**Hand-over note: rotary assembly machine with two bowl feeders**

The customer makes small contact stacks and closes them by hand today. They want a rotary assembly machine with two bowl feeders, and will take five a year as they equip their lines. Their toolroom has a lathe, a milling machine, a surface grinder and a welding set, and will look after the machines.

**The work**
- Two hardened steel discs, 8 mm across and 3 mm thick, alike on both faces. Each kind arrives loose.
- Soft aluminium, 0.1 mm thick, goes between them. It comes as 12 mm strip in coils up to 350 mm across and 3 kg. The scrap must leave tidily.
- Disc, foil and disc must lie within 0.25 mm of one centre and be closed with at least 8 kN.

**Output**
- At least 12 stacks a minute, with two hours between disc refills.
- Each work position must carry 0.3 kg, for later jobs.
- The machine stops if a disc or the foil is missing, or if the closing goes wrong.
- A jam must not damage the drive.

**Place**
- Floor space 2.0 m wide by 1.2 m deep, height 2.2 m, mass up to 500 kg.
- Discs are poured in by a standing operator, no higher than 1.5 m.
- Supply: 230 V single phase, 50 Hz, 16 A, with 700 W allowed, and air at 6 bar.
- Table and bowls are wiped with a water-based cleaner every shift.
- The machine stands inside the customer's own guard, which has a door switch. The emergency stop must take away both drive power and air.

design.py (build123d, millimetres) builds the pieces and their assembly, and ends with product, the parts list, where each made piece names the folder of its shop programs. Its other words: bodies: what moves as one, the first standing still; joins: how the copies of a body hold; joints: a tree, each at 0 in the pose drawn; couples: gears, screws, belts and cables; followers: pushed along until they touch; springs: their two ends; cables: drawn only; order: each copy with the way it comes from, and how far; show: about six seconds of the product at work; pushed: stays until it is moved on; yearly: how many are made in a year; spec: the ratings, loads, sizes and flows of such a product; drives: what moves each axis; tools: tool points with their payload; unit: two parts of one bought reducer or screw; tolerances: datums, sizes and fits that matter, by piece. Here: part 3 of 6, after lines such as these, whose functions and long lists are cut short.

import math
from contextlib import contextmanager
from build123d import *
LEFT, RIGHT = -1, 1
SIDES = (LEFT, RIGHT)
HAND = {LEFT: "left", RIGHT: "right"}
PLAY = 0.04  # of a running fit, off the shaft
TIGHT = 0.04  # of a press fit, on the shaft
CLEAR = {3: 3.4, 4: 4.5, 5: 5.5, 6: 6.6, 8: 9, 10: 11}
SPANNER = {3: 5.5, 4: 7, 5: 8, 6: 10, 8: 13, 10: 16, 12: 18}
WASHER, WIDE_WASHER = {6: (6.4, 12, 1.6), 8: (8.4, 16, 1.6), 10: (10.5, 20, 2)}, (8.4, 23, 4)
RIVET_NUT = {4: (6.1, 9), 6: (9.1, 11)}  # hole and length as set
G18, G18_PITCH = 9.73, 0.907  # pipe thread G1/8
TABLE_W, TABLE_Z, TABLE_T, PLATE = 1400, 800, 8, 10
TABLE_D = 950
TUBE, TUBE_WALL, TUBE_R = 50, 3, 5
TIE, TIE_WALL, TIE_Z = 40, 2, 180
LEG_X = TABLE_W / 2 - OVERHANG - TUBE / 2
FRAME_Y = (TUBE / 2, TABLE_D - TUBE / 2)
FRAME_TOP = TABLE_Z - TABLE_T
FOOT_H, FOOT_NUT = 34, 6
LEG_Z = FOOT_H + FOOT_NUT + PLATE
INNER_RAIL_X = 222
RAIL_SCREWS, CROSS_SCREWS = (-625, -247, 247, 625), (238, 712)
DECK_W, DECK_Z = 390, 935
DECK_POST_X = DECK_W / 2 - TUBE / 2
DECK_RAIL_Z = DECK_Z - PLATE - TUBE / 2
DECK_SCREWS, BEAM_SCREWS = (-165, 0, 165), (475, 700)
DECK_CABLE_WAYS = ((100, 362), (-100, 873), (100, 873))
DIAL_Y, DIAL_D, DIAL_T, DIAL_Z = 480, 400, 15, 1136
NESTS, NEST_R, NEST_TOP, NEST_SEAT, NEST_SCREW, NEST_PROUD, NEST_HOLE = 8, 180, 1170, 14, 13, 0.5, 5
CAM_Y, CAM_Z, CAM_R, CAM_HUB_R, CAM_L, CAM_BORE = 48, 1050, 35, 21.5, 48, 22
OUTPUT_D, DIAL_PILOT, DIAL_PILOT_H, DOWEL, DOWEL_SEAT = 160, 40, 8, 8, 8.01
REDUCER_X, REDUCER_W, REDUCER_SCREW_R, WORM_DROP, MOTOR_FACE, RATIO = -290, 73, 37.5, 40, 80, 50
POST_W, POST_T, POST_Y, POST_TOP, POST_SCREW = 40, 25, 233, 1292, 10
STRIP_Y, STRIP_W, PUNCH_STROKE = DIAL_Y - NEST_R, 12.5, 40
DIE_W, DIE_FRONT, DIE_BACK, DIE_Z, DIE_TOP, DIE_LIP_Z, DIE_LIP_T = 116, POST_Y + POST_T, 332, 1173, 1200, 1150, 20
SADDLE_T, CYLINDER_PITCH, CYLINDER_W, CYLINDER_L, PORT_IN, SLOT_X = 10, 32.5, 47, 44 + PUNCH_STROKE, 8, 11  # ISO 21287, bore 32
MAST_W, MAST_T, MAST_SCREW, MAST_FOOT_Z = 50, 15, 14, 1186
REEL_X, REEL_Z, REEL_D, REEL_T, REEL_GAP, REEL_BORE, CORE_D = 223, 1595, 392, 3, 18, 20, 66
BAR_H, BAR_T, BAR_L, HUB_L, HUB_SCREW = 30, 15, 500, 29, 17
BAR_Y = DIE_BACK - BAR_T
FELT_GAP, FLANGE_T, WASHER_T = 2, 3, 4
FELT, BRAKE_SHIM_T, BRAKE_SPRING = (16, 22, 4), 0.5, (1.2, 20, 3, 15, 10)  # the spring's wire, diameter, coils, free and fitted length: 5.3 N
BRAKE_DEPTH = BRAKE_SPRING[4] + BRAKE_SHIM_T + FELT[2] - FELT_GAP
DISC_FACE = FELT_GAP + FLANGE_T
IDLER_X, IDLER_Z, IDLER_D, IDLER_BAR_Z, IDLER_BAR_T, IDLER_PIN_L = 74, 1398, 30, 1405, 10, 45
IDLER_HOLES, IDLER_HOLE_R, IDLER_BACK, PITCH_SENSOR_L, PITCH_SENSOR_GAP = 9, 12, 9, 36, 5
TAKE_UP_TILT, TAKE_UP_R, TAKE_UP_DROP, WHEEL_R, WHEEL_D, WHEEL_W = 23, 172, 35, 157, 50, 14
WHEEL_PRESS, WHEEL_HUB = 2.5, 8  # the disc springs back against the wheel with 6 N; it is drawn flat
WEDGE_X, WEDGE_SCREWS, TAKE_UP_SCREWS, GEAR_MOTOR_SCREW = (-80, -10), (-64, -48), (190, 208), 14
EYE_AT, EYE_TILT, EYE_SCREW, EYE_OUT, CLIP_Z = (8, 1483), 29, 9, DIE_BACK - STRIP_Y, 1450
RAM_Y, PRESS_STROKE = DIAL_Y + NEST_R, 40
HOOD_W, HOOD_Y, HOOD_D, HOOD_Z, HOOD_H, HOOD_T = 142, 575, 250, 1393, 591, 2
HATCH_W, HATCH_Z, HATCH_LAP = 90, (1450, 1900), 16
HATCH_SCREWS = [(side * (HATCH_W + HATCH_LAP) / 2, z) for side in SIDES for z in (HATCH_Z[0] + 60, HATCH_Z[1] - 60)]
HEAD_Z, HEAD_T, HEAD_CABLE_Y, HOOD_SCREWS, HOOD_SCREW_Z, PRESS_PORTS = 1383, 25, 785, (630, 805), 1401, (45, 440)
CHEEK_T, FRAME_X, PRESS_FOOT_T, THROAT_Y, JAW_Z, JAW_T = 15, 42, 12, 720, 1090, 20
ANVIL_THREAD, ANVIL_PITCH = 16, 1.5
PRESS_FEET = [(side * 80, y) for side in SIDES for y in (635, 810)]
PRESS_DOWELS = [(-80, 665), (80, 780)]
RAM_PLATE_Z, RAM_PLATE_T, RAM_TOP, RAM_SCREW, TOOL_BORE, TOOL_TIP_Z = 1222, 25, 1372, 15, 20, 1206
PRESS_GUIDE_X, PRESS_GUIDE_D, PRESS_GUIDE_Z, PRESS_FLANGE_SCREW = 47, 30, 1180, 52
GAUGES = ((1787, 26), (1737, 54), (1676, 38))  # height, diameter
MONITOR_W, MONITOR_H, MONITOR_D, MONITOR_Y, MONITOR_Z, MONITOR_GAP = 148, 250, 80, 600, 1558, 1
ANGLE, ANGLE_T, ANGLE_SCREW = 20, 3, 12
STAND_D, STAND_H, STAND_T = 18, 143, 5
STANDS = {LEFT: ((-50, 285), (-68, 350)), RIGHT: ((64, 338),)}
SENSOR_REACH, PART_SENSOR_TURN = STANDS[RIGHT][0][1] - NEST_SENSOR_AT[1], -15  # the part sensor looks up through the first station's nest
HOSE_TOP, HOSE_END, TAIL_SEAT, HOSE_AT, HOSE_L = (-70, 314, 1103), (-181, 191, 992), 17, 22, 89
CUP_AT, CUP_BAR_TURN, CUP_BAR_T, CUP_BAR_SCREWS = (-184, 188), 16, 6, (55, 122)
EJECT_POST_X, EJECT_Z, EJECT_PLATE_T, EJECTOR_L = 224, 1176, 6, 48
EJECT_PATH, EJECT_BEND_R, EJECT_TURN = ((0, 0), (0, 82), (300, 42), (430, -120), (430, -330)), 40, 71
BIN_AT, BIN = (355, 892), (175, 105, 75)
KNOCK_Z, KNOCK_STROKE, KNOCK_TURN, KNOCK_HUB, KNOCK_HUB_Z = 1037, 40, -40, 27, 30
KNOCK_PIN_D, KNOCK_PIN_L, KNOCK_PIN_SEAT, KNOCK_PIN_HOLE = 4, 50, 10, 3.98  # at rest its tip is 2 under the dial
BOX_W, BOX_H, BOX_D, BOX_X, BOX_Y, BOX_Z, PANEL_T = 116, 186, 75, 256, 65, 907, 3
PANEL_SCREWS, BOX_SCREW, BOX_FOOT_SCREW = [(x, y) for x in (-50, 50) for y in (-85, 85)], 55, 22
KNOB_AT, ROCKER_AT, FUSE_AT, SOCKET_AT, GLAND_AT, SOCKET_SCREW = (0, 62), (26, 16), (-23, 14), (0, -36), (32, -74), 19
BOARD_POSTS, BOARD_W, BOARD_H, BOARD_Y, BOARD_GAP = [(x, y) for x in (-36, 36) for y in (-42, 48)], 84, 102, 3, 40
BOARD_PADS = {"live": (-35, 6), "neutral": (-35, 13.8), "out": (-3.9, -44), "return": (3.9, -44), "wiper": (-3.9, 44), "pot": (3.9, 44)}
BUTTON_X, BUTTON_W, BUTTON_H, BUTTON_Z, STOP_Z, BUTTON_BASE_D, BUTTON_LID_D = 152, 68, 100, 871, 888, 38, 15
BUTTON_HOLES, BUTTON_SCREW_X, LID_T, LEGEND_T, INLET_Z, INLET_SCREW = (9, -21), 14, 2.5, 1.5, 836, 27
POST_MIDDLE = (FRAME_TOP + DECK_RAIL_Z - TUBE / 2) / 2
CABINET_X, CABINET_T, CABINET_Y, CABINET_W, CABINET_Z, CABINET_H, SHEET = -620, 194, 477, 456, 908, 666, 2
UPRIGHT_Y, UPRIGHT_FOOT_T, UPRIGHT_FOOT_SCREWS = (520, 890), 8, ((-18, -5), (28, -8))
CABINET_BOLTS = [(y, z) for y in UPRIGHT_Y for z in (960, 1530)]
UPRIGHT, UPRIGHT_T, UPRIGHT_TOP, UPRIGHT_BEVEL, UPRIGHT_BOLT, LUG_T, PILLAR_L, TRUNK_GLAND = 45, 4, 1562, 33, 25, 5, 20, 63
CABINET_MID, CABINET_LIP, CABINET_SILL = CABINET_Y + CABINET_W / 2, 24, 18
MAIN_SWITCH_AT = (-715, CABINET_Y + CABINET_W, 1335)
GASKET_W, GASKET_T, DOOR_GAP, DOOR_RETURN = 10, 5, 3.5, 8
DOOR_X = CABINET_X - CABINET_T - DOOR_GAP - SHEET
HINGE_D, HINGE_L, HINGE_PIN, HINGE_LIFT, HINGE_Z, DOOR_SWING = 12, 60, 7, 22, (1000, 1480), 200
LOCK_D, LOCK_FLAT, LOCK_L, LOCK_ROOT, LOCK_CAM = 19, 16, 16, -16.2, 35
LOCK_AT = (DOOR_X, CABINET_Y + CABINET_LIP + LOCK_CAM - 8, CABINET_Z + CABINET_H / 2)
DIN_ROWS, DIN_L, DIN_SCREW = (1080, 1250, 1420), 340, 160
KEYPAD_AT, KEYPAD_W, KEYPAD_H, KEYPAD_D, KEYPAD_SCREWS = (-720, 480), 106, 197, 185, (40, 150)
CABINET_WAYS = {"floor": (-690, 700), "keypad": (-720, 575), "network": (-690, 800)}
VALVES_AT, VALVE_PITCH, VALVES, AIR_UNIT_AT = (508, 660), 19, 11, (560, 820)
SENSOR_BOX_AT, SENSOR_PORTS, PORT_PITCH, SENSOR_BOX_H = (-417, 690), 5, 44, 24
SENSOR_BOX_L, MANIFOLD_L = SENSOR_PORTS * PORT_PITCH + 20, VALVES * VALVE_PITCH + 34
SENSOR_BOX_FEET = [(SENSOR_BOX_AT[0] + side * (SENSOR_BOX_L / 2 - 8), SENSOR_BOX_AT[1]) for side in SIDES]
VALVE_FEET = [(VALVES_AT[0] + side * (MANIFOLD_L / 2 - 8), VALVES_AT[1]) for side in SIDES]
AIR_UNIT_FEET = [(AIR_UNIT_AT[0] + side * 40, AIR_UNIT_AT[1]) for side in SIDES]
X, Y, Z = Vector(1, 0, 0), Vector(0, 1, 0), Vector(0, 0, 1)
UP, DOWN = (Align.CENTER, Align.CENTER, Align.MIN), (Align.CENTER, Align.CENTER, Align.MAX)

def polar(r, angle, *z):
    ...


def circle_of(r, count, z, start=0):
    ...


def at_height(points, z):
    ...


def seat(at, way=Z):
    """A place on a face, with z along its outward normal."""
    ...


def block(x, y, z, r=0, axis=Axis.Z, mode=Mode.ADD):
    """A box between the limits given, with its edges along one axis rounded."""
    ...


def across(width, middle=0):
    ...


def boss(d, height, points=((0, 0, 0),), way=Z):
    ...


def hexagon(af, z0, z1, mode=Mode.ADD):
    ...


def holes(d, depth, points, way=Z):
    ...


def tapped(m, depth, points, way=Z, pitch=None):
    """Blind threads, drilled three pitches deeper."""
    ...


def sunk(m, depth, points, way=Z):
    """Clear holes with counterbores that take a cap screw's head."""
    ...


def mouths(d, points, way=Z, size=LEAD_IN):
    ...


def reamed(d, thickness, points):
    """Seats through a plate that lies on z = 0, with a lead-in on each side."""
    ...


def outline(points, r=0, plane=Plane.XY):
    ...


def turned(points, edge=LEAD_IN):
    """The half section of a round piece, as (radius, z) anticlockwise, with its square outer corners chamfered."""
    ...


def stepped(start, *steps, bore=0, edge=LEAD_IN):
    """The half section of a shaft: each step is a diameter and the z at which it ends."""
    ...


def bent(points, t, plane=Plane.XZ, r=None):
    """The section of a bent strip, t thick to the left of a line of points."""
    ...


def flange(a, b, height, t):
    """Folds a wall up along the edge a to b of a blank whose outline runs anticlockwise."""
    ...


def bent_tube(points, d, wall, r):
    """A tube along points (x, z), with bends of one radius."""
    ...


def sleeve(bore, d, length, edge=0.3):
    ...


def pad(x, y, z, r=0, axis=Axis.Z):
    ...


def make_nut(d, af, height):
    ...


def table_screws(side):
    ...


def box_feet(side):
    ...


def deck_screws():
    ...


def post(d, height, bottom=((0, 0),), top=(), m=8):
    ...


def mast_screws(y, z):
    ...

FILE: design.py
def make_punch_piston():
    with BuildPart() as piston:
        revolve(stepped(-26, (10, -7), (12, 14.05 + PUNCH_STROKE), (31.9, CYLINDER_L - 14.05)))
    return piston.part


def eye_screws(y):
    return [(EYE_AT[0] + x, y, EYE_AT[1] + z) for x, z in (polar(side * EYE_SCREW, -EYE_TILT) for side in SIDES)]


def make_mast():
    back = DIE_BACK + MAST_T
    with BuildPart() as mast:
        block(across(MAST_W), (DIE_BACK, back), (DIE_Z, REEL_Z + BAR_H / 2))
        holes(CLEAR[6], MAST_T, mast_screws(back, MAST_FOOT_Z), Y)
        holes(CLEAR[4], MAST_T, mast_screws(back, POST_TOP + SADDLE_T / 2) + eye_screws(back), Y)
        tapped(5, 9.5, mast_screws(back, IDLER_BAR_Z), Y)
        holes(4, MAST_T, mast_screws(back, CLIP_Z), Y)
        holes(6, MAST_T, mast_screws(back, REEL_Z), Y)
    return mast.part


def make_cable_saddle():
    with BuildPart() as clip:
        block(across(40), (0, 9), across(12), 1.5, Axis.Y)
        block(across(16), (0, 6.5), across(12), mode=Mode.SUBTRACT)
        holes(CLEAR[4], 9, mast_screws(9, 0), Y)
    return clip.part


def make_idler_bar():
    with BuildPart() as bar:
        block(across(2 * IDLER_X + 20), (0, IDLER_BAR_T), across(BAR_H))
        holes(CLEAR[5], IDLER_BAR_T, mast_screws(IDLER_BAR_T, 0), Y)
        holes(CLEAR[6], IDLER_BAR_T, [(side * IDLER_X, IDLER_BAR_T, IDLER_Z - IDLER_BAR_Z) for side in SIDES], Y)
        holes(5, IDLER_BAR_T, [(-IDLER_X, IDLER_BAR_T, IDLER_Z + IDLER_HOLE_R - IDLER_BAR_Z)], Y)  # M5 x 0.5
    return bar.part


def make_idler_pin():
    with BuildPart() as pin:
        revolve(stepped(0, (12, IDLER_PIN_L), (8, IDLER_PIN_L + 6.8), edge=0.3))
        tapped(6, 12, [(0, 0, 0)], -Z)
        tapped(5, 10, [(0, 0, IDLER_PIN_L + 6.8)])
    return pin.part


def make_idler():
    """The back of its bearing is z = 0. The take-up stops at each hole that passes the pitch sensor: 10.5 of strip."""
    with BuildPart() as roller:
        revolve(turned([(9, -IDLER_BACK), (IDLER_D / 2, -IDLER_BACK), (IDLER_D / 2, 13), (10.995, 13), (10.995, 0), (9, 0)]))
        holes(3, 6, circle_of(IDLER_HOLE_R, IDLER_HOLES, -IDLER_BACK, 90), -Z)
    return roller.part


def make_bearing_inner(bore, od, width):
    split = bore + 0.32 * (od - bore)
    with BuildPart() as ring:
        revolve(stepped(0, (split, width / 3), (split + 2, 2 * width / 3), (split, width), bore=bore, edge=0.3))
    return ring.part


def make_bearing_outer(bore, od, width):
    split = bore + 0.32 * (od - bore) + 0.1
    with BuildPart() as ring:
        revolve(stepped(0, (od, width), bore=split, edge=0.3))
        holes(split + 2, width / 3 + 0.04, [(0, 0, 2 * width / 3 + 0.02)])
    return ring.part


def hub_screws(side, y):
    return [(side * REEL_X + way * HUB_SCREW, y, REEL_Z) for way in SIDES]


def make_crossbar():
    with BuildPart() as bar:
        block(across(BAR_L), (BAR_Y, DIE_BACK), across(BAR_H, REEL_Z))
        for d, depth in ((17, BAR_T), (FELT[1] + 0.5, BRAKE_DEPTH)):
            holes(d, depth, [(side * REEL_X, BAR_Y, REEL_Z) for side in SIDES], -Y)
        sunk(5, BAR_T, hub_screws(LEFT, BAR_Y) + hub_screws(RIGHT, BAR_Y), -Y)
        sunk(6, BAR_T, mast_screws(BAR_Y, REEL_Z), -Y)
        holes(CLEAR[5], BAR_H, [(x, BAR_Y + BAR_T / 2, REEL_Z + BAR_H / 2) for x in WEDGE_SCREWS])
    return bar.part

def make_reel_hub():
    with BuildPart() as hub:
        revolve(turned([(12, 0), (23, 0), (23, HUB_L), (12, HUB_L), (12, HUB_L - 6.5), (10, HUB_L - 6.5), (10, 6), (12, 6)]))
        tapped(5, 12, [(side * HUB_SCREW, 0, HUB_L) for side in SIDES])
    return hub.part


def make_reel_spindle():
    """The crossbar's front is z = 0."""
    rear, front = -BAR_T - HUB_L, DISC_FACE + 2 * REEL_T + REEL_GAP + WASHER_T - 2
    with BuildPart() as spindle:
        revolve(stepped(rear - 18, (10, rear - 3.5), (7.6, rear + 0.5), (12, -BAR_T - 0.5), (15, FELT_GAP), (50, DISC_FACE), (REEL_BORE - 0.1, front), (7.6, front + 3), (10, front + 18)))
    return spindle.part


def make_spindle_collar():
    return sleeve(10.2, 15.5, 5)


def make_drag_felt():
    """A light spring presses it on the spindle's flange: 30 N mm keep the reel from running on, and cost 1 N of strip pull at the core."""
    return sleeve(*FELT, 0)


def make_brake_spring():
    wire, outer, _, _, fitted = BRAKE_SPRING
    return sleeve(outer - 2 * wire, outer, fitted, 0)


def make_reel_disc():
    return sleeve(REEL_BORE + 0.2, REEL_D, REEL_T, 0)


def make_reel_core():
    with BuildPart() as core:
        revolve(stepped(0, (CORE_D, REEL_GAP), bore=REEL_BORE + 0.2, edge=0))
        block((CORE_D / 2 - 12, CORE_D), across(2), (0, REEL_GAP), mode=Mode.SUBTRACT)  # takes the strip's folded end
    return core.part


def make_reel_washer():
    return sleeve(REEL_BORE, 74, WASHER_T, 0)


def make_reel_knob():
    with BuildPart() as knob:
        with BuildSketch(Plane.XY.offset(14)) as lobes:
            Circle(31.5)
            with PolarLocations(39, 6):
                Circle(11, mode=Mode.SUBTRACT)
            fillet(lobes.vertices().filter_by(lambda v: abs(math.hypot(v.X, v.Y) - 31.5) < 0.01 and abs(v.Y) > 1), 8)
        extrude(amount=22)
        with Locations((0, 0, -14)):
            Sphere(48, mode=Mode.INTERSECT)
        boss(26, 15)
        holes(10, 19, [(0, 0, 0)], -Z)
    return knob.part


def take_up():
    """On the left reel's axis, x along the take-up motor."""
    return Pos(-REEL_X, BAR_Y - DISC_FACE + WHEEL_D / 2 - WHEEL_PRESS, REEL_Z) * Rot(0, -TAKE_UP_TILT, 0)


def take_up_screws(z):
    return [(r, BAR_Y + BAR_T / 2 - take_up().position.Y, z) for r in TAKE_UP_SCREWS]


def make_motor_wedge():
    tilt, foot = math.radians(TAKE_UP_TILT), REEL_Z + BAR_H / 2
    top = lambda x: REEL_Z + (x + REEL_X) * math.tan(tilt) - TAKE_UP_DROP / math.cos(tilt)
    with BuildPart() as wedge:
        extrude(outline([(WEDGE_X[0], foot), (WEDGE_X[1], foot), *[(x, top(x)) for x in WEDGE_X[::-1]]], plane=Plane.XZ.offset(-DIE_BACK)), BAR_T, dir=-Y)
        tapped(5, 7, [(x, BAR_Y + BAR_T / 2, foot) for x in WEDGE_SCREWS], -Z)
        tapped(4, 8.5, [(take_up() * Pos(p)).position for p in take_up_screws(-TAKE_UP_DROP)], (-math.sin(tilt), 0, math.cos(tilt)))
    return wedge.part


def make_take_up_bracket():
    with BuildPart() as bracket:
        extrude(bent([(TAKE_UP_R - 3, 20), (TAKE_UP_R - 3, -TAKE_UP_DROP), (TAKE_UP_R + 46, -TAKE_UP_DROP)], 3, r=4), 18, both=True)
        holes(12.2, 3, [(TAKE_UP_R, 0, 0)], X)
        holes(CLEAR[3], 3, [(TAKE_UP_R, 0, side * GEAR_MOTOR_SCREW) for side in SIDES], X)
        holes(CLEAR[4], 3, take_up_screws(3 - TAKE_UP_DROP))
    return bracket.part


def make_take_up_motor():
    with BuildPart() as motor:
        revolve(stepped(-90, (37, -28), (35, -27), (37, 0), (12, 3)))
        holes(6.1, 40, [(0, 0, 3)])
        holes(12.1, 4.2, [(0, 0, -9.9)])
        holes(3, 7, [(0, side * GEAR_MOTOR_SCREW, 0) for side in SIDES])
    return motor.part


def make_take_up_end_cap():
    with BuildPart() as cap:
        revolve(stepped(-103, (14, -99), (35, -90), edge=2))
    return cap.part


def make_take_up_terminal():
    return sleeve(0, 5, 19, 1)


def make_take_up_shaft():
    with BuildPart() as shaft:
        revolve(stepped(-30, (6, -14), (12, -10), (6, 30)))
        block((2.5, 3), across(6), (6, 30), mode=Mode.SUBTRACT)
    return shaft.part


def make_friction_wheel():
    with BuildPart() as wheel:
        revolve(stepped(0, (WHEEL_D, WHEEL_W), bore=6, edge=2))
        revolve(stepped(WHEEL_W - 1, (16, WHEEL_W + WHEEL_HUB), bore=6))
        holes(4, 6, [(8, 0, WHEEL_W + WHEEL_HUB / 2)], X)
    return wheel.part


def make_sensor_holder():
    """The sensor runs along x; the mast is at y = 0."""
    with BuildPart() as holder:
        block(across(30), (-EYE_OUT - 15, 0), across(30))
        holes(18, 30, [(15, -EYE_OUT, 0)], X)  # M18 x 1
        tapped(4, 7, [(side * EYE_SCREW, 0, 0) for side in SIDES], Y)
    return holder.part


def make_strip_sensor():
    with BuildPart() as sensor:
        revolve(stepped(-52, (12, -38), (18, 52)))
    return sensor.part


# ---------------------------------------------------------------- press


def make_press_foot():
    with BuildPart() as foot:
        block(across(190), (RAM_Y - 48, HOOD_Y + HOOD_D + 8), (0, PRESS_FOOT_T), 8)
        holes(12, PRESS_FOOT_T, [(*p, PRESS_FOOT_T) for p in PRESS_FEET])
        holes(DOWEL, PRESS_FOOT_T, at_height(PRESS_DOWELS, PRESS_FOOT_T))
    return foot.part


def make_press_cheek():
    """A side of the C frame; its x and y are the machine's y and z."""
    front, back, foot, nose = RAM_Y - 40, HOOD_Y + HOOD_D - 8, DECK_Z + PRESS_FOOT_T, RAM_Y + 32
    with BuildPart() as cheek:
        with BuildSketch() as side:
            Polygon((front, foot), (back, foot), (back, HEAD_Z), (nose, HEAD_Z), (nose, 1320), (THROAT_Y, 1280), (THROAT_Y, JAW_Z), (front, JAW_Z), align=None)
            fillet([v for v in side.vertices() if abs(v.X - THROAT_Y) < 1], 12)
        extrude(amount=CHEEK_T)
    return cheek.part


def make_anvil_plate():
    with BuildPart() as plate:
        block(across(HOOD_W - 4), across(70), (0, JAW_T), 5)
        holes(ANVIL_THREAD, JAW_T, [(0, 0, JAW_T)])
    return plate.part


def make_anvil():
    """It is screwed up to 0.1 under the nests' spigots and locked, so that the press's load passes the indexer by."""
    with BuildPart() as anvil:
        revolve(stepped(-JAW_T + 1, (ANVIL_THREAD, 9), (ANVIL_THREAD - 2.4, 12), (24, DIAL_Z - NEST_PROUD - JAW_Z - JAW_T - 0.1), edge=1))
        holes(4.5, 24, [(12, 0, 17)], X)  # for a tommy bar
    return anvil.part


def flange_screws(z):
    return [(side * PRESS_FLANGE_SCREW, RAM_Y + way * PRESS_FLANGE_SCREW, z) for side in SIDES for way in SIDES]


def hood_screws(side, x):
    return [(side * x, y, HOOD_SCREW_Z) for y in HOOD_SCREWS]


def make_press_head():
    w = HOOD_W - 2 * HOOD_T - 0.2
    with BuildPart() as head:
        block(across(w), across(HOOD_D - 2 * HOOD_T - 0.6, HOOD_Y + HOOD_D / 2), (0, HEAD_T), 4)
        reamed(24, HEAD_T, [(side * PRESS_GUIDE_X, RAM_Y) for side in SIDES])
        holes(36, HEAD_T, [(0, RAM_Y, HEAD_T), (0, HEAD_CABLE_Y, HEAD_T)])
        for z, way in ((0, -Z), (HEAD_T, Z)):
            mouths(36, [(0, HEAD_CABLE_Y, z)], way, 1)  # the tubes pass here
        tapped(10, 18, flange_screws(HEAD_T))
        for side in SIDES:
            tapped(5, 10, [(x, y, z - HEAD_Z) for x, y, z in hood_screws(side, w / 2)], X * side)
    return head.part


def make_press_guide():
    with BuildPart() as guide:
        revolve(stepped(PRESS_GUIDE_Z - HEAD_Z, (PRESS_GUIDE_D - PLAY, 0), (24 + TIGHT, HEAD_T - 1), edge=1))
    return guide.part


def make_ram_plate():
    with BuildPart() as plate:
        block(across(HOOD_W), across(60), (0, RAM_PLATE_T), 10)
        at = [(side * PRESS_GUIDE_X, 0, RAM_PLATE_T) for side in SIDES]
        holes(PRESS_GUIDE_D + 8, RAM_PLATE_T, at)
        mouths(PRESS_GUIDE_D + 8, at)
        reamed(TOOL_BORE, RAM_PLATE_T, [(0, 0)])  # tool bore 20 H7
        tapped(6, 12, [(side * RAM_SCREW, -side * RAM_SCREW, RAM_PLATE_T) for side in SIDES])
        holes(6, 22, [(0, -30, 9)], -Y)
    return plate.part


def make_ram_bush():
    return sleeve(PRESS_GUIDE_D, PRESS_GUIDE_D + 8, RAM_PLATE_T)


def make_ram():
    top = RAM_TOP - RAM_PLATE_Z - RAM_PLATE_T
    with BuildPart() as ram:
        revolve(stepped(0, (56, 10), (30, top), (17.5, top + 3), (20, top + 25), edge=1))
        holes(CLEAR[6], 10, [(side * RAM_SCREW, -side * RAM_SCREW, 10) for side in SIDES])
    return ram.part


def make_press_tool():
    with BuildPart() as tool:
        revolve(turned([(0, TOOL_TIP_Z - RAM_PLATE_Z), (3.9, TOOL_TIP_Z - RAM_PLATE_Z), (3.9, -8), (TOOL_BORE / 2 - 0.01, -2), (TOOL_BORE / 2 - 0.01, RAM_PLATE_T), (0, RAM_PLATE_T)]))
    return tool.part


def make_press_cylinder():
    with BuildPart() as barrel:
        revolve(stepped(20, (114, 150), (100, 170), (114, 480), edge=2))
        block(across(134), across(134), (0, 20), 8)
        holes(100, 80, [(0, 0, 112)])
        holes(100, 270, [(0, 0, 465)])  # the oil intensifier's air side
        holes(32.1, 32, [(0, 0, 32)])
        holes(CLEAR[10], 20, [(x, y - RAM_Y, z) for x, y, z in flange_screws(20)])
        holes(G18, 6, [(0, 57, z) for z in PRESS_PORTS], Y)
    return barrel.part


def make_press_piston():
    end = RAM_TOP - HEAD_Z - HEAD_T
    with BuildPart() as piston:
        revolve(stepped(end, (32, 32.05 + PRESS_STROKE), (99.9, 111.95)))
        holes(20, 27, [(0, 0, end)], -Z)
    return piston.part


def angle_screws(side):
    """Where the monitor's two angles meet the hood."""
    return [(side * HOOD_W / 2, MONITOR_Y + MONITOR_D / 4, z) for z in (MONITOR_Z - ANGLE_SCREW, MONITOR_Z + MONITOR_H + ANGLE_SCREW)]


def hood_half(front):
    face, seam = HOOD_Y + HOOD_D * (not front), HOOD_Y + HOOD_D / 2
    line = [(-HOOD_W / 2, seam), (-HOOD_W / 2, face), (HOOD_W / 2, face), (HOOD_W / 2, seam)]
    with BuildPart() as half:
        extrude(bent(line if front else line[::-1], HOOD_T, Plane.XY.offset(HOOD_Z)), HOOD_H, dir=Z)
        for side in SIDES:
            holes(CLEAR[5], HOOD_T, [hood_screws(side, HOOD_W / 2)[not front]], X * side)
            if front:
                holes(RIVET_NUT[4][0], HOOD_T, angle_screws(side), X * side)
        if front:
            holes(10.2, HOOD_T, [(0, HOOD_Y, z) for z, _ in GAUGES], -Y)
        else:
            block(across(HATCH_W), across(4 * HOOD_T, face), HATCH_Z, 8, Axis.Y, Mode.SUBTRACT)
            holes(RIVET_NUT[4][0], HOOD_T, [(x, face, z) for x, z in HATCH_SCREWS], Y)
    return half.part


def make_hood_front():
    return hood_half(True)


def make_hood_back():
    return hood_half(False)


def make_hatch():
    """Behind it lie the cylinder's air and gauge fittings."""
    with BuildPart() as hatch:
        block(across(HATCH_W + 2 * HATCH_LAP), (HATCH_Z[0] - HATCH_LAP, HATCH_Z[1] + HATCH_LAP), (0, HOOD_T), 6)
        holes(CLEAR[4], HOOD_T, at_height(HATCH_SCREWS, HOOD_T))
    return hatch.part


def make_hood_lid():
    return pad(across(HOOD_W - 2 * HOOD_T - 0.4), across(HOOD_D - 2 * HOOD_T - 0.4), (0, HOOD_T), 3)


def make_gauge(d):
    with BuildPart() as case:
        revolve(turned([(0, -9), (G18 / 2, -9), (G18 / 2, 0), (d / 2, 0), (d / 2, d / 4 + 2), (d / 2 - 3, d / 4 + 2), (d / 2 - 3, d / 4), (0, d / 4)]))
        boss(5, 2, [(0, 0, d / 4)])
    return case.part


def make_gauge_face(d):
    return sleeve(5, d - 6, 0.5, 0)


def make_monitor_angle():
    with BuildPart() as angle:
        block((0, ANGLE), across(30), (0, ANGLE_T))
        block((0, ANGLE_T), across(30), (0, ANGLE))
        holes(CLEAR[4], ANGLE_T, [(ANGLE_SCREW, 0, ANGLE_T)])
        holes(CLEAR[4], ANGLE_T, [(ANGLE_T, 0, ANGLE_SCREW)], X)
    return angle.part


def make_press_monitor():
    """Its front is z = 0, the middle of its foot the origin."""
    with BuildPart() as case:
        block(across(MONITOR_W), (0, MONITOR_H), (-MONITOR_D, 0), 3)
        block(across(MONITOR_W - 8), (12, MONITOR_H - 12), (3 - MONITOR_D, -4), mode=Mode.SUBTRACT)
        block(across(MONITOR_W - 10), (22, MONITOR_H - 40), (-1, 0), mode=Mode.SUBTRACT)
        for y, way in ((0, -Y), (MONITOR_H, Y)):
            holes(4, 9, [(side * (MONITOR_W / 2 + MONITOR_GAP - ANGLE_SCREW), y, -MONITOR_D / 4) for side in SIDES], way)
    return case.part


def make_monitor_keypad():
    with BuildPart() as foil:
        block(across(MONITOR_W - 10), (22, MONITOR_H - 40), (-1, 0))
        block(across(100), (145, 172), (-1, 0), mode=Mode.SUBTRACT)
        with Locations((0, 80, 0)):
            with GridLocations(27, 24, 4, 4):
                Box(19, 16, 1, align=UP)
    return foil.part


def make_monitor_display():
    return pad(across(100), (145, 172), (-1, 0))


# ---------------------------------------------------------------- stands, extractor, ejector


def make_stand_post():
    return post(STAND_D, STAND_H, top=[(0, 0)])


def make_extractor_plate():
    with BuildPart() as plate:
        extrude(outline([(-62, 293), (-62, 272), (-24, 272), (-24, 364), (-122, 364), (-122, 348)], 4), STAND_T)
        holes(CLEAR[6], STAND_T, [(*p, STAND_T) for p in STANDS[LEFT]])
        holes(10, STAND_T, [(*HOSE_TOP[:2], STAND_T)])  # M10 x 1
    return plate.part


def hose_line():
    return seat(HOSE_TOP, (Vector(HOSE_END) - Vector(HOSE_TOP)).normalized())


def nozzle_port():
    return Pos(-HOSE_TOP[0], -HOSE_TOP[1], -DECK_Z - STAND_H - STAND_T) * hose_line() * Pos(0, 0, TAIL_SEAT)


def make_suction_nozzle():
    """It stands on z = 0, with its mouth under the passing nests and a port at its side."""
    mouth = DIAL_Z - DECK_Z - STAND_H - STAND_T - 3
    with BuildPart() as nozzle:
        revolve(stepped(-STAND_T, (10, 0), (14, mouth)))
        hexagon(15, 0, 6)
        with Locations(nozzle_port()):
            Cylinder(6, TAIL_SEAT, align=DOWN)
            Cylinder(4, TAIL_SEAT, align=DOWN, mode=Mode.SUBTRACT)
        holes(8.5, mouth - 14, [(0, 0, mouth)])
    return nozzle.part


def make_hose_tail():
    with BuildPart() as tail:
        revolve(stepped(-5, (8, 0), (13, 22), bore=6))
        hexagon(14, 0, 4)
        holes(6, 4, [(0, 0, 4)])
    return tail.part


def make_suction_hose():
    return sleeve(12.8, 19, HOSE_L, 0)


def make_venturi():
    with BuildPart() as venturi:
        revolve(stepped(-14, (13, 0), (17, 12), (21, 42), (27, 60), (20, 86), bore=8, edge=1))
        hexagon(20, 2, 9)
        holes(8, 9, [(0, 0, 10)])
        boss(13, 22, [(8, 0, 51)], X)
    return venturi.part


def make_cup_bar():
    with BuildPart() as bar:
        block((-14, CUP_BAR_SCREWS[1] + 10), across(25), (0, CUP_BAR_T))
        holes(5, CUP_BAR_T, [(0, 0, CUP_BAR_T)])
        holes(CLEAR[6], CUP_BAR_T, [(x, 0, CUP_BAR_T) for x in CUP_BAR_SCREWS])
    return bar.part


def make_dust_cup():
    with BuildPart() as cup:
        revolve(turned([(CLEAR[5] / 2, 0), (13, 0), (26, 46), (26, 50), (23, 50), (11, 5), (CLEAR[5] / 2, 5)], 0))
    return cup.part


def make_sensor_plate():
    reach = -SENSOR_REACH
    with BuildPart() as plate:
        block(across(30), (reach - 15, 12), (0, STAND_T), 5)
        holes(CLEAR[6], STAND_T, [(0, 0, STAND_T)])
        holes(18, STAND_T, [(0, reach, STAND_T)])  # M18 x 1
    return plate.part


def make_ejector_post():
    return post(STAND_D, EJECT_Z - DECK_Z, top=[(0, 0)])


def make_ejector_plate():
    with BuildPart() as plate:
        block((NEST_R - 15, EJECT_POST_X + 12), across(30), (0, EJECT_PLATE_T), 5)
        holes(CLEAR[6], EJECT_PLATE_T, [(EJECT_POST_X, 0, EJECT_PLATE_T)])
        holes(16, EJECT_PLATE_T, [(NEST_R, 0, EJECT_PLATE_T)])  # M16 x 1.5
    return plate.part


def make_ejector():
    """A ring jet: it sucks the finished assembly off the knock-out pin and blows it down the tube."""
    with BuildPart() as jet:
        revolve(stepped(-9, (16, 0), (26, EJECTOR_L), bore=12, edge=1))
        holes(16.1, 14, [(0, 0, EJECTOR_L)])
        holes(4, 6, [(13, 0, EJECTOR_L - 7)], X)
        boss(10, 14, [(10, 0, 16)], X)
    return jet.part


def make_knock_out_post():
    return post(STAND_D, KNOCK_Z - DECK_Z, top=[(0, 0)])


def make_knock_out_hub():
    """Its pin lifts the pressed assembly out of its pocket, into the ejector's mouth."""
    with BuildPart() as hub:
        hexagon(SPANNER[6], 0, KNOCK_HUB)
        tapped(6, 9.5, [(0, 0, 0)], -Z)
        holes(KNOCK_PIN_HOLE, KNOCK_PIN_SEAT, [(0, 0, KNOCK_HUB)])
    return hub.part


def make_delivery_tube():
    """The finished assemblies fall from its end into the bin."""
    return bent_tube(EJECT_PATH, 16, 1.5, EJECT_BEND_R)


def make_bin():
    length, width, height = BIN
    with BuildPart() as tray:
        block(across(length), across(width), (0, height), 8)
        block(across(length - 4), across(width - 4), (2, height), 6, mode=Mode.SUBTRACT)
    return tray.part


# ---------------------------------------------------------------- controls; a panel's z points at the operator


def make_controller_bracket():
    t, back = 4, BOX_Y + BOX_D
    with BuildPart() as bracket:
        extrude(bent([(BOX_Y + 18, 0), (back + t, 0), (back + t, BOX_Z + BOX_SCREW + 15 - TABLE_Z)], t, Plane.YZ, 5), 35, both=True)
        holes(CLEAR[6], t, [(x - BOX_X, y, t) for x, y in box_feet(RIGHT)])
        holes(4, t, [(0, back, BOX_Z + side * BOX_SCREW - TABLE_Z) for side in SIDES], -Y)
    return bracket.part


def enclosure(w, h, z, floor, screws):
    """An open box with a boss in each corner; floor is the z that its closed side spans."""
    block(across(w), across(h), z, 7)
    block(across(w - 2 * LID_T), across(h - 2 * LID_T), (floor[1], z[1]) if floor[0] == z[0] else (z[0], floor[0]), 7 - LID_T, mode=Mode.SUBTRACT)
    boss(10, z[1] - z[0], [(*p, z[0]) for p in screws])


def make_controller_box():
    with BuildPart() as box:
        enclosure(BOX_W, BOX_H, (-BOX_D, 0), (-BOX_D, 3 - BOX_D), PANEL_SCREWS)
        holes(4, 12, [(*p, 0) for p in PANEL_SCREWS])
        holes(CLEAR[4], 3, [(0, side * BOX_SCREW, 3 - BOX_D) for side in SIDES])
    return box.part


def socket_screws(z):
    return [(SOCKET_AT[0] + side * SOCKET_SCREW, SOCKET_AT[1] + way * SOCKET_SCREW, z) for side in SIDES for way in SIDES]


def glands(z):
    return [(side * GLAND_AT[0], GLAND_AT[1], z) for side in SIDES]


def make_controller_panel():
    with BuildPart() as panel:
        block(across(BOX_W), across(BOX_H), (0, PANEL_T), 7)
        holes(CLEAR[4], PANEL_T, [(*p, PANEL_T) for p in PANEL_SCREWS])
        holes(CLEAR[3], PANEL_T, [(*p, PANEL_T) for p in BOARD_POSTS])
        holes(10.2, PANEL_T, [(*KNOB_AT, PANEL_T)])
        holes(12.3, PANEL_T, [(*FUSE_AT, PANEL_T), *glands(PANEL_T)])
        holes(42, PANEL_T, [(*SOCKET_AT, PANEL_T)])
        holes(3, PANEL_T, socket_screws(PANEL_T))
        block(across(28.5, ROCKER_AT[0]), across(22, ROCKER_AT[1]), (0, PANEL_T), mode=Mode.SUBTRACT)
    return panel.part


def make_earth_stud(m=4):
    with BuildPart() as stud:
        revolve(stepped(0, (m + 1.5, 0.8), (m, 2 * m), edge=0.3))
    return stud.part


def make_thyristor_board():
    with BuildPart() as board:
        block(across(BOARD_W), across(BOARD_H), (0, 1.6), 3)
        holes(3.2, 1.6, [(x, y - BOARD_Y, 1.6) for x, y in BOARD_POSTS])
        holes(2.15, 1.6, at_height(BOARD_PADS.values(), 1.6))
    return board.part


def make_potentiometer():
    with BuildPart() as pot:
        revolve(stepped(-13, (24, 0), (10, 9), (6, 21)))
        block((2, 3), across(6), (11, 21), mode=Mode.SUBTRACT)
    return pot.part


def make_speed_knob():
    with BuildPart() as knob:
        revolve(turned([(10, 0), (16, 0), (16, 3), (12, 8), (10, 8), (9, 19), (0, 19), (0, 17), (3, 17), (3, 6), (10, 6)], 0))
        block((2, 3.5), across(5), (8, 17.5))
    return knob.part


def make_knob_cap():
    return sleeve(0, 16, 1.5)


def make_rocker_switch():
    with BuildPart() as frame:
        block(across(31), across(25), (0, 2), 1.5)
        block(across(28.3), across(21.8), (-22, 0))
        for side in SIDES:
            extrude(outline([(side * 14, -PANEL_T - 0.05), (side * 14.8, -PANEL_T - 0.05), (side * 14, -12)], plane=Plane.XZ), 5, both=True)  # snap tabs
        block(across(23), across(17), (0, 2), mode=Mode.SUBTRACT)
    return frame.part


def make_rocker():
    with BuildPart() as rocker:
        extrude(outline([(-11.5, 0), (11.5, 0), (11.5, 6), (0, 3.5), (-11.5, 3)], plane=Plane.XZ), 8.5, both=True)
    return rocker.part


def make_fuse_holder():
    with BuildPart() as holder:
        revolve(stepped(-32, (10, -12), (12, 0), (15, 3), (12, 9)))
        block(across(8), across(1.2), (7.5, 9), mode=Mode.SUBTRACT)
    return holder.part


def make_feeder_socket():
    """A flanged Schuko socket, 50 x 50 with holes at 38, and the angled plug in it."""
    with BuildPart() as socket:
        block(across(50), across(50), (0, 4), 3)
        revolve(stepped(-26, (41, 0), (46, 20), edge=2.5))
        block(across(22), (15, 32), (4, 18), 4, Axis.X)
        block(across(12), (-27, -15), (15, 19), 2)
        holes(CLEAR[3], 4, [(x - SOCKET_AT[0], y - SOCKET_AT[1], z) for x, y, z in socket_screws(4)])
    return socket.part


def make_gland(thread, cable):
    af = thread + 3
    with BuildPart() as gland:
        revolve(turned([(cable / 2, -10), (thread / 2, -10), (thread / 2, 0), (af / 2 - 0.5, 0), (af / 2 - 0.5, 17), (af / 2 - 3, 21), (cable / 2, 21)]))
        add(make_nut(cable, af, 4))
        add(make_nut(cable, af, 7).moved(Pos(0, 0, 7)))
    return gland.part


def lid_screws(h):
    return [(side * (BUTTON_W / 2 - 5.5), way * (h / 2 - 5.5)) for side in SIDES for way in SIDES]


def make_button_base(h, middle):
    with BuildPart() as base:
        enclosure(BUTTON_W, h, (0, BUTTON_BASE_D), (0, 3), lid_screws(h))
        holes(4, 12, [(*p, BUTTON_BASE_D) for p in lid_screws(h)])
        holes(CLEAR[4], 3, [(side * BUTTON_SCREW_X, DECK_RAIL_Z - middle, 3) for side in SIDES])
        holes(8, LID_T, [(0, -h / 2, 18)], -Y)
        with BuildSketch(Plane((0, h / 2, BUTTON_BASE_D / 2 + 2), z_dir=Y)):  # the seam of an M20 knock-out
            Circle(11.5)
            Circle(10, mode=Mode.SUBTRACT)
        extrude(amount=-1, mode=Mode.SUBTRACT)
    return base.part


def make_button_lid(h, buttons):
    with BuildPart() as lid:
        enclosure(BUTTON_W, h, (-BUTTON_LID_D, 0), (-LID_T, 0), lid_screws(h))
        sunk(4, BUTTON_LID_D, [(*p, 0) for p in lid_screws(h)])
        holes(22.3, LID_T, [(0, y, 0) for y in buttons])
    return lid.part


def make_push_button():
    with BuildPart() as button:
        revolve(stepped(-42, (19, -13), (22, 0), (28, 9), edge=1))
        holes(22, 3, [(0, 0, 9)])
    return button.part


def make_button_cap():
    return sleeve(0, 22, 4, 1)


def make_blank_plug():
    with BuildPart() as plug:
        revolve(stepped(-10, (22, 0), (27, 3), edge=1))
        block(across(18), across(2), (1.5, 3), mode=Mode.SUBTRACT)
    return plug.part


def make_legend_holder():
    with BuildPart() as holder:
        block(across(29), (-15, 33), (0, LEGEND_T), 1)
        holes(22.3, LEGEND_T, [(0, 0, LEGEND_T)])
    return holder.part


def make_legend():
    return pad(across(26), (18, 30), (LEGEND_T, LEGEND_T + 0.6))


def make_emergency_stop():
    with BuildPart() as button:
        revolve(turned([(0, -42), (9.5, -42), (9.5, -13), (11, -13), (11, 0), (14, 0), (14, 14), (18, 16), (18, 24), (15, 28), (8, 30), (0, 30.5)], 0))
    return button.part


def make_stop_disc():
    return sleeve(22.3, 73, LEGEND_T, 0)


def make_mains_inlet():
    """IEC 60309-2, 16 A, 2P + E."""
    with BuildPart() as inlet:
        block(across(44), across(2 * INLET_SCREW + 12), (0, 4), 5)
        revolve(stepped(4, (43.5, 68), edge=1))
        holes(37.9, 37, [(0, 0, 68)])
        earth, *live = circle_of(17.5 / 2, 3, 31, -90)
        boss(7, 36, [earth])
        boss(5, 28, live)
        holes(CLEAR[4], 4, [(0, side * INLET_SCREW, 4) for side in SIDES])
    return inlet.part


def make_upright():
    """The corner of the angle is the origin; its top is cut aslant."""
    height = UPRIGHT_TOP - TABLE_Z - UPRIGHT_FOOT_T
    with BuildPart() as angle:
        block((0, UPRIGHT), (0, UPRIGHT_T), (0, height))
        block((0, UPRIGHT_T), (0, UPRIGHT), (0, height))
        split(bisect_by=Plane((0, 0, height)).rotated((-UPRIGHT_BEVEL, 0, 0)), keep=Keep.BOTTOM)
        holes(CLEAR[8], UPRIGHT_T, [(UPRIGHT_BOLT, 0, z - TABLE_Z - UPRIGHT_FOOT_T) for _, z in CABINET_BOLTS[:2]], -Y)
    return angle.part


def make_upright_foot():
    with BuildPart() as foot:
        block((-30, 55), (-30, 28), (0, UPRIGHT_FOOT_T), 5)
        holes(10, UPRIGHT_FOOT_T, [(*p, UPRIGHT_FOOT_T) for p in UPRIGHT_FOOT_SCREWS])
    return foot.part


def make_cabinet_lug():
    with BuildPart() as lug:
        block((-36, 14), across(50), (0, LUG_T), 5)
        holes(CLEAR[8], LUG_T, [(0, 0, LUG_T)])
    return lug.part


def make_cabinet_body():
    door, near, far = CABINET_X - CABINET_T, CABINET_Y, CABINET_Y + CABINET_W
    line = [(door, near + CABINET_LIP), (door, near), (CABINET_X, near), (CABINET_X, far), (door, far), (door, far - CABINET_LIP)]
    with BuildPart() as body:
        extrude(bent(line, SHEET, Plane.XY.offset(CABINET_Z)), CABINET_H, dir=Z)
        holes(CLEAR[8], SHEET, [(CABINET_X, y, z) for y, z in CABINET_BOLTS], X)
        holes(22.3, SHEET, [MAIN_SWITCH_AT], Y)
    return body.part


def make_cabinet_sill():
    """With the body's lips, two of them frame the opening for the gasket."""
    return pad(across(CABINET_W - 2 * CABINET_LIP), (0, CABINET_SILL), (0, SHEET))


def cabinet_cap(ways):
    """A shallow tray, its rim upward; y = 0 is the cabinet's middle."""
    door, half = DOOR_X - 0.5, CABINET_W / 2
    with BuildPart() as cap:
        block((door, CABINET_X), across(CABINET_W), (0, SHEET))
        for a, b in (((door + 24, -half), (CABINET_X - 1, -half)), ((CABINET_X, 1 - half), (CABINET_X, half - 1)), ((CABINET_X - 1, half), (door + 24, half))):
            flange(a, b, 14, SHEET)
        for d, x, y in ways:
            holes(d, SHEET, [(x, y, SHEET)])
    return cap.part


def keypad_screws():
    return [(KEYPAD_AT[0], KEYPAD_AT[1] + y) for y in KEYPAD_SCREWS]


def make_cabinet_floor():
    x, y = CABINET_WAYS["floor"]
    return cabinet_cap([(TRUNK_GLAND + 0.5, x, y - CABINET_MID)])


def make_cabinet_roof():
    ways = [(12, *CABINET_WAYS["keypad"]), (20.4, *CABINET_WAYS["network"]), *[(CLEAR[4], *p) for p in keypad_screws()]]
    return cabinet_cap([(d, x, CABINET_MID - y) for d, x, y in ways])


def make_cabinet_door():
    back = CABINET_X - CABINET_T + DOOR_RETURN
    near, far = across(CABINET_W + 2 * SHEET + 1, CABINET_MID)
    with BuildPart() as door:
        extrude(bent([(back, far), (DOOR_X, far), (DOOR_X, near), (back, near)], SHEET, Plane.XY.offset(CABINET_Z + 1)), CABINET_H - 2, dir=Z)
        with BuildSketch(Plane(LOCK_AT, x_dir=Y, z_dir=X)):
            Circle(LOCK_D / 2 + 0.1)
            Rectangle(2 * LOCK_D, LOCK_FLAT + 0.2, mode=Mode.INTERSECT)
        extrude(amount=SHEET, mode=Mode.SUBTRACT)
    return door.part


def make_door_gasket():
    """Drawn free; the shut door squeezes it by 30%."""
    w, h = CABINET_W - CABINET_LIP - 4, CABINET_H - CABINET_SILL
    with BuildPart() as gasket:
        block(across(w + GASKET_W), across(h + GASKET_W), (0, GASKET_T))
        block(across(w - GASKET_W), across(h - GASKET_W), (0, GASKET_T), mode=Mode.SUBTRACT)
    return gasket.part


def make_hinge_half(lower):
    """The joint between the halves is z = 0; the lower one has the pin, the upper one a flag that lies on the door's edge."""
    r, end = HINGE_D / 2, HINGE_L / 2
    with BuildPart() as half:
        if lower:
            revolve(turned([(0, -end), (r - 4, -end), (r, 4 - end), (r, 0), (HINGE_PIN / 2, 0), (HINGE_PIN / 2, HINGE_LIFT), (0, HINGE_LIFT)]))
        else:
            revolve(turned([(HINGE_PIN / 2 + 0.1, 0), (r, 0), (r, end - 4), (r - 4, end), (0, end), (0, HINGE_LIFT + 1), (HINGE_PIN / 2 + 0.1, HINGE_LIFT + 1)]))
            block((-r - 10, 1.5 - r), across(3, SHEET + 2 - r), (1, end - 5))
    return half.part


def make_lock_barrel():
    """The door's face is z = 0."""
    with BuildPart() as barrel:
        boss(LOCK_D, LOCK_L, way=-Z)
        block(across(LOCK_D), across(LOCK_FLAT), (-LOCK_L, 0), mode=Mode.INTERSECT)
        revolve(stepped(0, (23, 2.5), edge=1))
        holes(13.1, LOCK_L + 2.5, [(0, 0, 2.5)])
    return barrel.part


def make_lock_plug():
    with BuildPart() as plug:
        boss(13, 2.5 - LOCK_ROOT, [(0, 0, LOCK_ROOT)])
        block(across(8), across(8), (LOCK_ROOT - 1.8, LOCK_ROOT))
        block(across(2.3), across(7.8), (-8, 2.5), mode=Mode.SUBTRACT)
        holes(4, 8, [(0, 0, LOCK_ROOT - 1.8)], -Z)
    return plug.part


def make_lock_cam():
    """It points to +x, behind the body's lip; its bevels draw the door on to the gasket."""
    grip = -2 * SHEET - DOOR_GAP
    with BuildPart() as cam:
        extrude(bent([(LOCK_CAM, grip), (17, grip), (17, LOCK_ROOT), (-8, LOCK_ROOT)], 2, r=1), 8, both=True)
        block(across(8.1), across(8.1), (LOCK_ROOT - 2, LOCK_ROOT), mode=Mode.SUBTRACT)
        for side in SIDES:
            bevel = outline([(side * 2, grip), (side * 8, grip - 1.7), (side * 8, grip)], plane=Plane.YZ.offset(LOCK_CAM))
            extrude(bevel, 14, dir=-X, mode=Mode.SUBTRACT)
    return cam.part


def make_grommet(d, t):
    r, wall = d / 2, 2.5
    with BuildPart() as grommet:
        revolve(turned([(r - wall, -3), (r + 0.8, -3), (r + 0.8, 0), (r, 0), (r, t), (r + wall, t), (r + wall, t + 3), (r - wall, t + 3)]))
    return grommet.part

def make_mounting_plate():
    """Its x runs to the front of the machine, its y upward."""
    with BuildPart() as plate:
        block(across(CABINET_W - 2 * CABINET_LIP - 4), (CABINET_Z + 28, CABINET_Z + CABINET_H - 20), (0, SHEET), 5)
        holes(10, SHEET, [(CABINET_MID - y, z, SHEET) for y, z in CABINET_BOLTS])
        holes(RIVET_NUT[4][0], SHEET, [(side * DIN_SCREW, z, SHEET) for side in SIDES for z in DIN_ROWS])
    return plate.part


def make_din_rail():
    """EN 60715, 35 x 7.5."""
    with BuildPart() as hat:
        block(across(DIN_L), across(27), (0, 7.5))
        block(across(DIN_L), across(35), (6.5, 7.5))
        block(across(DIN_L), across(25), (1, 7.5), mode=Mode.SUBTRACT)
        holes(CLEAR[4], 1, [(side * DIN_SCREW, 0, 1) for side in SIDES])
    return hat.part


def make_rail_device(w, h, d, poles):
    """A case that clips over the rail, with a row of terminals at the top and at the bottom."""
    with BuildPart() as case:
        block(across(w), across(h), (3, 0.7 * d))
        block(across(w), across(0.5 * h), (0.7 * d, d))
        block(across(w), across(35.1), (6.45, 7.52), mode=Mode.SUBTRACT)
        block(across(w), across(34), (3, 6.45), mode=Mode.SUBTRACT)
        holes(3.5, 4, [((k + 0.5) * w / poles - w / 2, side * 0.38 * h, 0.7 * d) for k in range(poles) for side in SIDES])
    return case.part


def make_main_switch():
    with BuildPart() as switch:
        revolve(stepped(-45, (20, -12), (22, 0), (60, 6), (36, 18), edge=1))
        block(across(12), across(54), (6, 32), 4)
    return switch.part


def make_keypad_case():
    """Its front is y = 0, its foot z = 0."""
    with BuildPart() as case:
        block(across(KEYPAD_W), (3, KEYPAD_D), (0, KEYPAD_H), 5, Axis.Y)
        block(across(KEYPAD_W - 4), (3, KEYPAD_D - 2), (7, KEYPAD_H - 2), 3, Axis.Y, Mode.SUBTRACT)
        holes(3, 2, [(KEYPAD_W / 2, 135, 38 + 6 * k) for k in range(24)], X)  # vents
        holes(4, 7, [(0, y, 0) for y in KEYPAD_SCREWS], -Z)
        holes(20, 7, [(0, CABINET_WAYS["keypad"][1] - KEYPAD_AT[1], 0)], -Z)
    return case.part


def make_keypad_front():
    with BuildPart() as front:
        block(across(KEYPAD_W), (0, 3), (0, KEYPAD_H), 5, Axis.Y)
        boss(7, 1.5, [(side * 41, 0, z) for side in SIDES for z in (12, KEYPAD_H - 12)], -Y)
        block(across(44), (0, 3), (18, 128), mode=Mode.SUBTRACT)
    return front.part


def make_keypad_instrument():
    with BuildPart() as instrument:
        block(across(48), (-5, 0), (16, 130), 2, Axis.Y)
        block(across(44), (0, 110), (18, 128))
        with Locations(seat((8, -5, 50), -Y)):
            with GridLocations(13, 14, 2, 3):
                Box(9, 9, 1.5, align=UP)
        for x, z in (((-10, 18), (104, 112)), ((4, 18), (91, 99)), ((-16, -10), (30, 98))):
            block(x, (-5, -4), z, mode=Mode.SUBTRACT)  # displays and bar graph
    return instrument.part


def make_keypad_button():
    return sleeve(0, 25, 4, 1)


def sensor_ports(z):
    return [((k - (SENSOR_PORTS - 1) / 2) * PORT_PITCH, side * 14, z) for side in SIDES for k in range(SENSOR_PORTS)]


def make_sensor_box():
    with BuildPart() as box:
        block(across(SENSOR_BOX_L), across(56), (0, SENSOR_BOX_H), 6)
        holes(12, 9, sensor_ports(SENSOR_BOX_H))
        holes(CLEAR[4], SENSOR_BOX_H, [(x - SENSOR_BOX_AT[0], 0, SENSOR_BOX_H) for x, _ in SENSOR_BOX_FEET])
    return box.part


def make_sensor_plug():
    with BuildPart() as plug:
        revolve(stepped(-8, (12, 0), (19, 12), (20, 38), (12, 52), edge=1))
    return plug.part


def valve_x(k):
    return (k - (VALVES - 1) / 2) * VALVE_PITCH


def make_valve_manifold():
    with BuildPart() as manifold:
        block(across(MANIFOLD_L), across(60), (0, 25), 3)
        for k in range(VALVES):
            block(across(VALVE_PITCH - 1, valve_x(k)), across(56), (25, 52))
            boss(11, 14, [(valve_x(k), side * 9, 52) for side in SIDES])
        holes(CLEAR[6], 25, [(x - VALVES_AT[0], 0, 25) for x, _ in VALVE_FEET])
        boss(15, 16, [(0, 30, 12)], Y)
    return manifold.part


def make_valve_coil():
    return pad(across(VALVE_PITCH - 1), (28, 58), (27, 72), 2)


def make_air_unit():
    with BuildPart() as unit:
        block(across(100), across(60), (0, 4), 5)
        block(across(60), (24, 28), (4, 140))
        block((-50, 50), (-22, 24), (100, 145), 4)
        boss(38, 80, [(0, 0, 20)])  # filter bowl
        boss(34, 40, [(0, 0, 145)])  # regulator knob
        boss(40, 22, [(0, -22, 122)], -Y)  # gauge
        block((-50, -24), across(24), (145, 185), 2)  # dump valve's coil
        for side in SIDES:
            boss(16, 16, [(side * 50, 0, 122)], X * side)  # G1/4
        holes(CLEAR[6], 4, [(x - AIR_UNIT_AT[0], 0, 4) for x, _ in AIR_UNIT_FEET])
    return unit.part


# ---------------------------------------------------------------- where each copy goes, in the order of assembly

places, bodies, joins, springs, order = {}, {"frame": []}, [], [], []
steps, as_one = [order], []


def direction(frame, way):
    return [round(c, 6) for c in (Location((0, 0, 0), frame.orientation) * Pos(Vector(way))).position]


def way_in(frame, way, travel, then):
    if then is None:
        return {"from": direction(frame, way), "travel": travel}
    return {"path": [direction(frame, Vector(way) * travel), direction(frame, then)]}


def put(name, *spots, way=Z, travel=60, then=None, body="frame", frame=Location(), to=(), by="weld"):
    """Fits copies of a piece from one side, and joins each to the copies named."""
    names = []
    for spot in spots or [Location()]:
        places.setdefault(name, []).append(frame * spot)
        names.append(f"{name}-{len(places[name])}")
    bodies.setdefault(body, []).extend(names)
    joins.extend([copy, other, by] for copy in names for other in to)
    if as_one:
        as_one[-1].extend(names)
    else:
        steps[-1].append({"put": list(names), **way_in(frame, way, travel, then)})
    return names


def screws(kind, m, length, points, way=Z, **more):
    return put(f"{kind} M{m}x{length}", *[seat(p, way) for p in points], way=way, **{"travel": length + 2, **more})


def locked_bolts(length, points, **more):
    put("Large washer", *[Pos(p) for p in points], travel=10, **more)
    screws(LOCKED, 8, length, [Vector(p) + Z * WASHER[8][2] for p in points], **more)


def rivet_nuts(m, points, way, sheet, **more):
    put(f"Rivet nut {m}", *[seat(p, way) for p in points], way=way, travel=RIVET_NUT[m][1] + 2, to=sheet, by="crimp", **more)


def dowels(points, foot, **more):
    """Their holes are reamed through foot and deck once the tool is in line with a nest."""
    put("Dowel", *[Pos(*p, DECK_Z - PLATE) for p in points], travel=34, to=foot, by="press", **more)


def reed_switches(name, tube, frame, *heights):
    """One at each height given, for an end of the stroke."""
    for z in heights:
        band = put(f"{name} switch band", Pos(0, 0, z), frame=frame, to=tube, by="clamp")
        steps[-1][-1] = {"put": band, "in_place": "wound"}  # opened, laid round the barrel and drawn shut
        put(f"{name} reed switch", Pos(0, 0, z), way=X, travel=10, frame=frame, to=band, by="clamp")


@contextmanager
def unit(way=Z, travel=60, frame=Location()):
    """The parts of a bought unit go in as one."""
    as_one.append([])
    yield
    steps[-1].append({"put": as_one.pop(), **way_in(frame, way, travel, None)})


@contextmanager
def group(name, way=Z, travel=100, frame=Location(), then=None):
    """Built on the bench, then fitted."""
    steps.append([])
    yield
    built = steps.pop()
    steps[-1] += [{"group": name, "steps": built}, {"put": [f"@{name}"], **way_in(frame, way, travel, then)}]


def facing(x, y, z):
    """A frame whose z points at the operator and whose y points up."""
    return Pos(x, y, z) * Rot(90, 0, 0)


CAP, BUTTON, SUNK, HEX, SET, LOCKED = "Cap screw", "Button screw", "Countersunk screw", "Hex bolt", "Set screw", "Hex bolt with thread lock"
UPRIGHT_TUBE, CROSSWISE, ALONG_X = Location(Plane((0, 0, 0), x_dir=Z, z_dir=X)), Rot(0, 0, 90), Location(Plane((0, 0, 0), x_dir=Y, z_dir=X))
INDEXER = Pos(0, DIAL_Y, 0)
CAM_LINE = Pos(0, DIAL_Y + CAM_Y, CAM_Z) * ALONG_X
REDUCER = Pos(REDUCER_X, DIAL_Y + CAM_Y, CAM_Z)
MOTOR = REDUCER * facing(0, MOTOR_FACE, -WORM_DROP)
KNOCK_OUT = Pos(NEST_R, DIAL_Y, KNOCK_Z)


def lay_table():
    """All seams of the frame are TIG welds."""
    rail_z, middle, legs, ends, tubes = FRAME_TOP - TUBE / 2, TABLE_D / 2, {}, [], []
    for y, outward in zip(FRAME_Y, (-Y, Y)):
        with group(f"frame end {len(ends) + 1}", outward):
            ends.append(put("Long rail", Pos(0, y, rail_z)))
            tubes.append((ends[-1], [(x, y, FRAME_TOP) for x in RAIL_SCREWS]))
            tie = put("Long tie", Pos(0, y, TIE_Z))
            for side in SIDES:
                legs[side, y] = put("Leg", Pos(side * LEG_X, y, (LEG_Z + FRAME_TOP) / 2) * UPRIGHT_TUBE, way=X * side, to=ends[-1] + tie)
                put("Leg plate", Pos(side * LEG_X, y, LEG_Z - PLATE), way=-Z, to=legs[side, y])
    for side in SIDES:
        pair = legs[side, FRAME_Y[0]] + legs[side, FRAME_Y[1]]
        put("Cross tie", Pos(side * LEG_X, middle, TIE_Z) * CROSSWISE, way=X * side, to=pair)
        for x, between in ((side * LEG_X, pair), (side * INNER_RAIL_X, ends[0] + ends[1])):
            tubes.append((put("Cross rail", Pos(x, middle, rail_z) * CROSSWISE, to=between), [(x, y, FRAME_TOP) for y in CROSS_SCREWS]))
    deck_rails = []
    for y, end, name in zip(FRAME_Y, ends, ("Front deck rail", "Rear deck rail")):
        posts = [put("Inlet post" if (side, y) == (LEFT, FRAME_Y[0]) else "Deck post", Pos(side * DECK_POST_X, y, POST_MIDDLE) * UPRIGHT_TUBE, to=end)[0] for side in SIDES]
        deck_rails += put(name, Pos(0, y, DECK_RAIL_Z), to=posts)
        tubes.append((deck_rails[-1:], [(x, y, DECK_Z - PLATE) for x in DECK_SCREWS]))
    for x in (-DECK_POST_X, DECK_POST_X):
        tubes.append((put("Deck beam", Pos(x, middle, DECK_RAIL_Z) * CROSSWISE, to=deck_rails), [(x, y, DECK_Z - PLATE) for y in BEAM_SCREWS]))
    for tube, points in tubes:
        rivet_nuts(6, points, Z, tube)
    corners = [(side * LEG_X, y) for side in SIDES for y in FRAME_Y]
    with group("feet", -Z):
        put("Levelling foot", *[Pos(p) for p in corners])
        put("Foot nut", *[Pos(*p, FOOT_H) for p in corners], travel=62)
    for side in SIDES:
        put(f"{HAND[side].title()} table plate", Pos(0, 0, FRAME_TOP), way=X * side)
        screws(BUTTON, 6, 20, at_height(table_screws(side), TABLE_Z))
    deck = put("Deck", Pos(0, 0, DECK_Z - PLATE))
    screws(BUTTON, 6, 20, at_height(deck_screws(), DECK_Z))
    put("Grommet", *[Pos(*p, DECK_Z - PLATE) for p in DECK_CABLE_WAYS], travel=15, to=deck, by="snap")
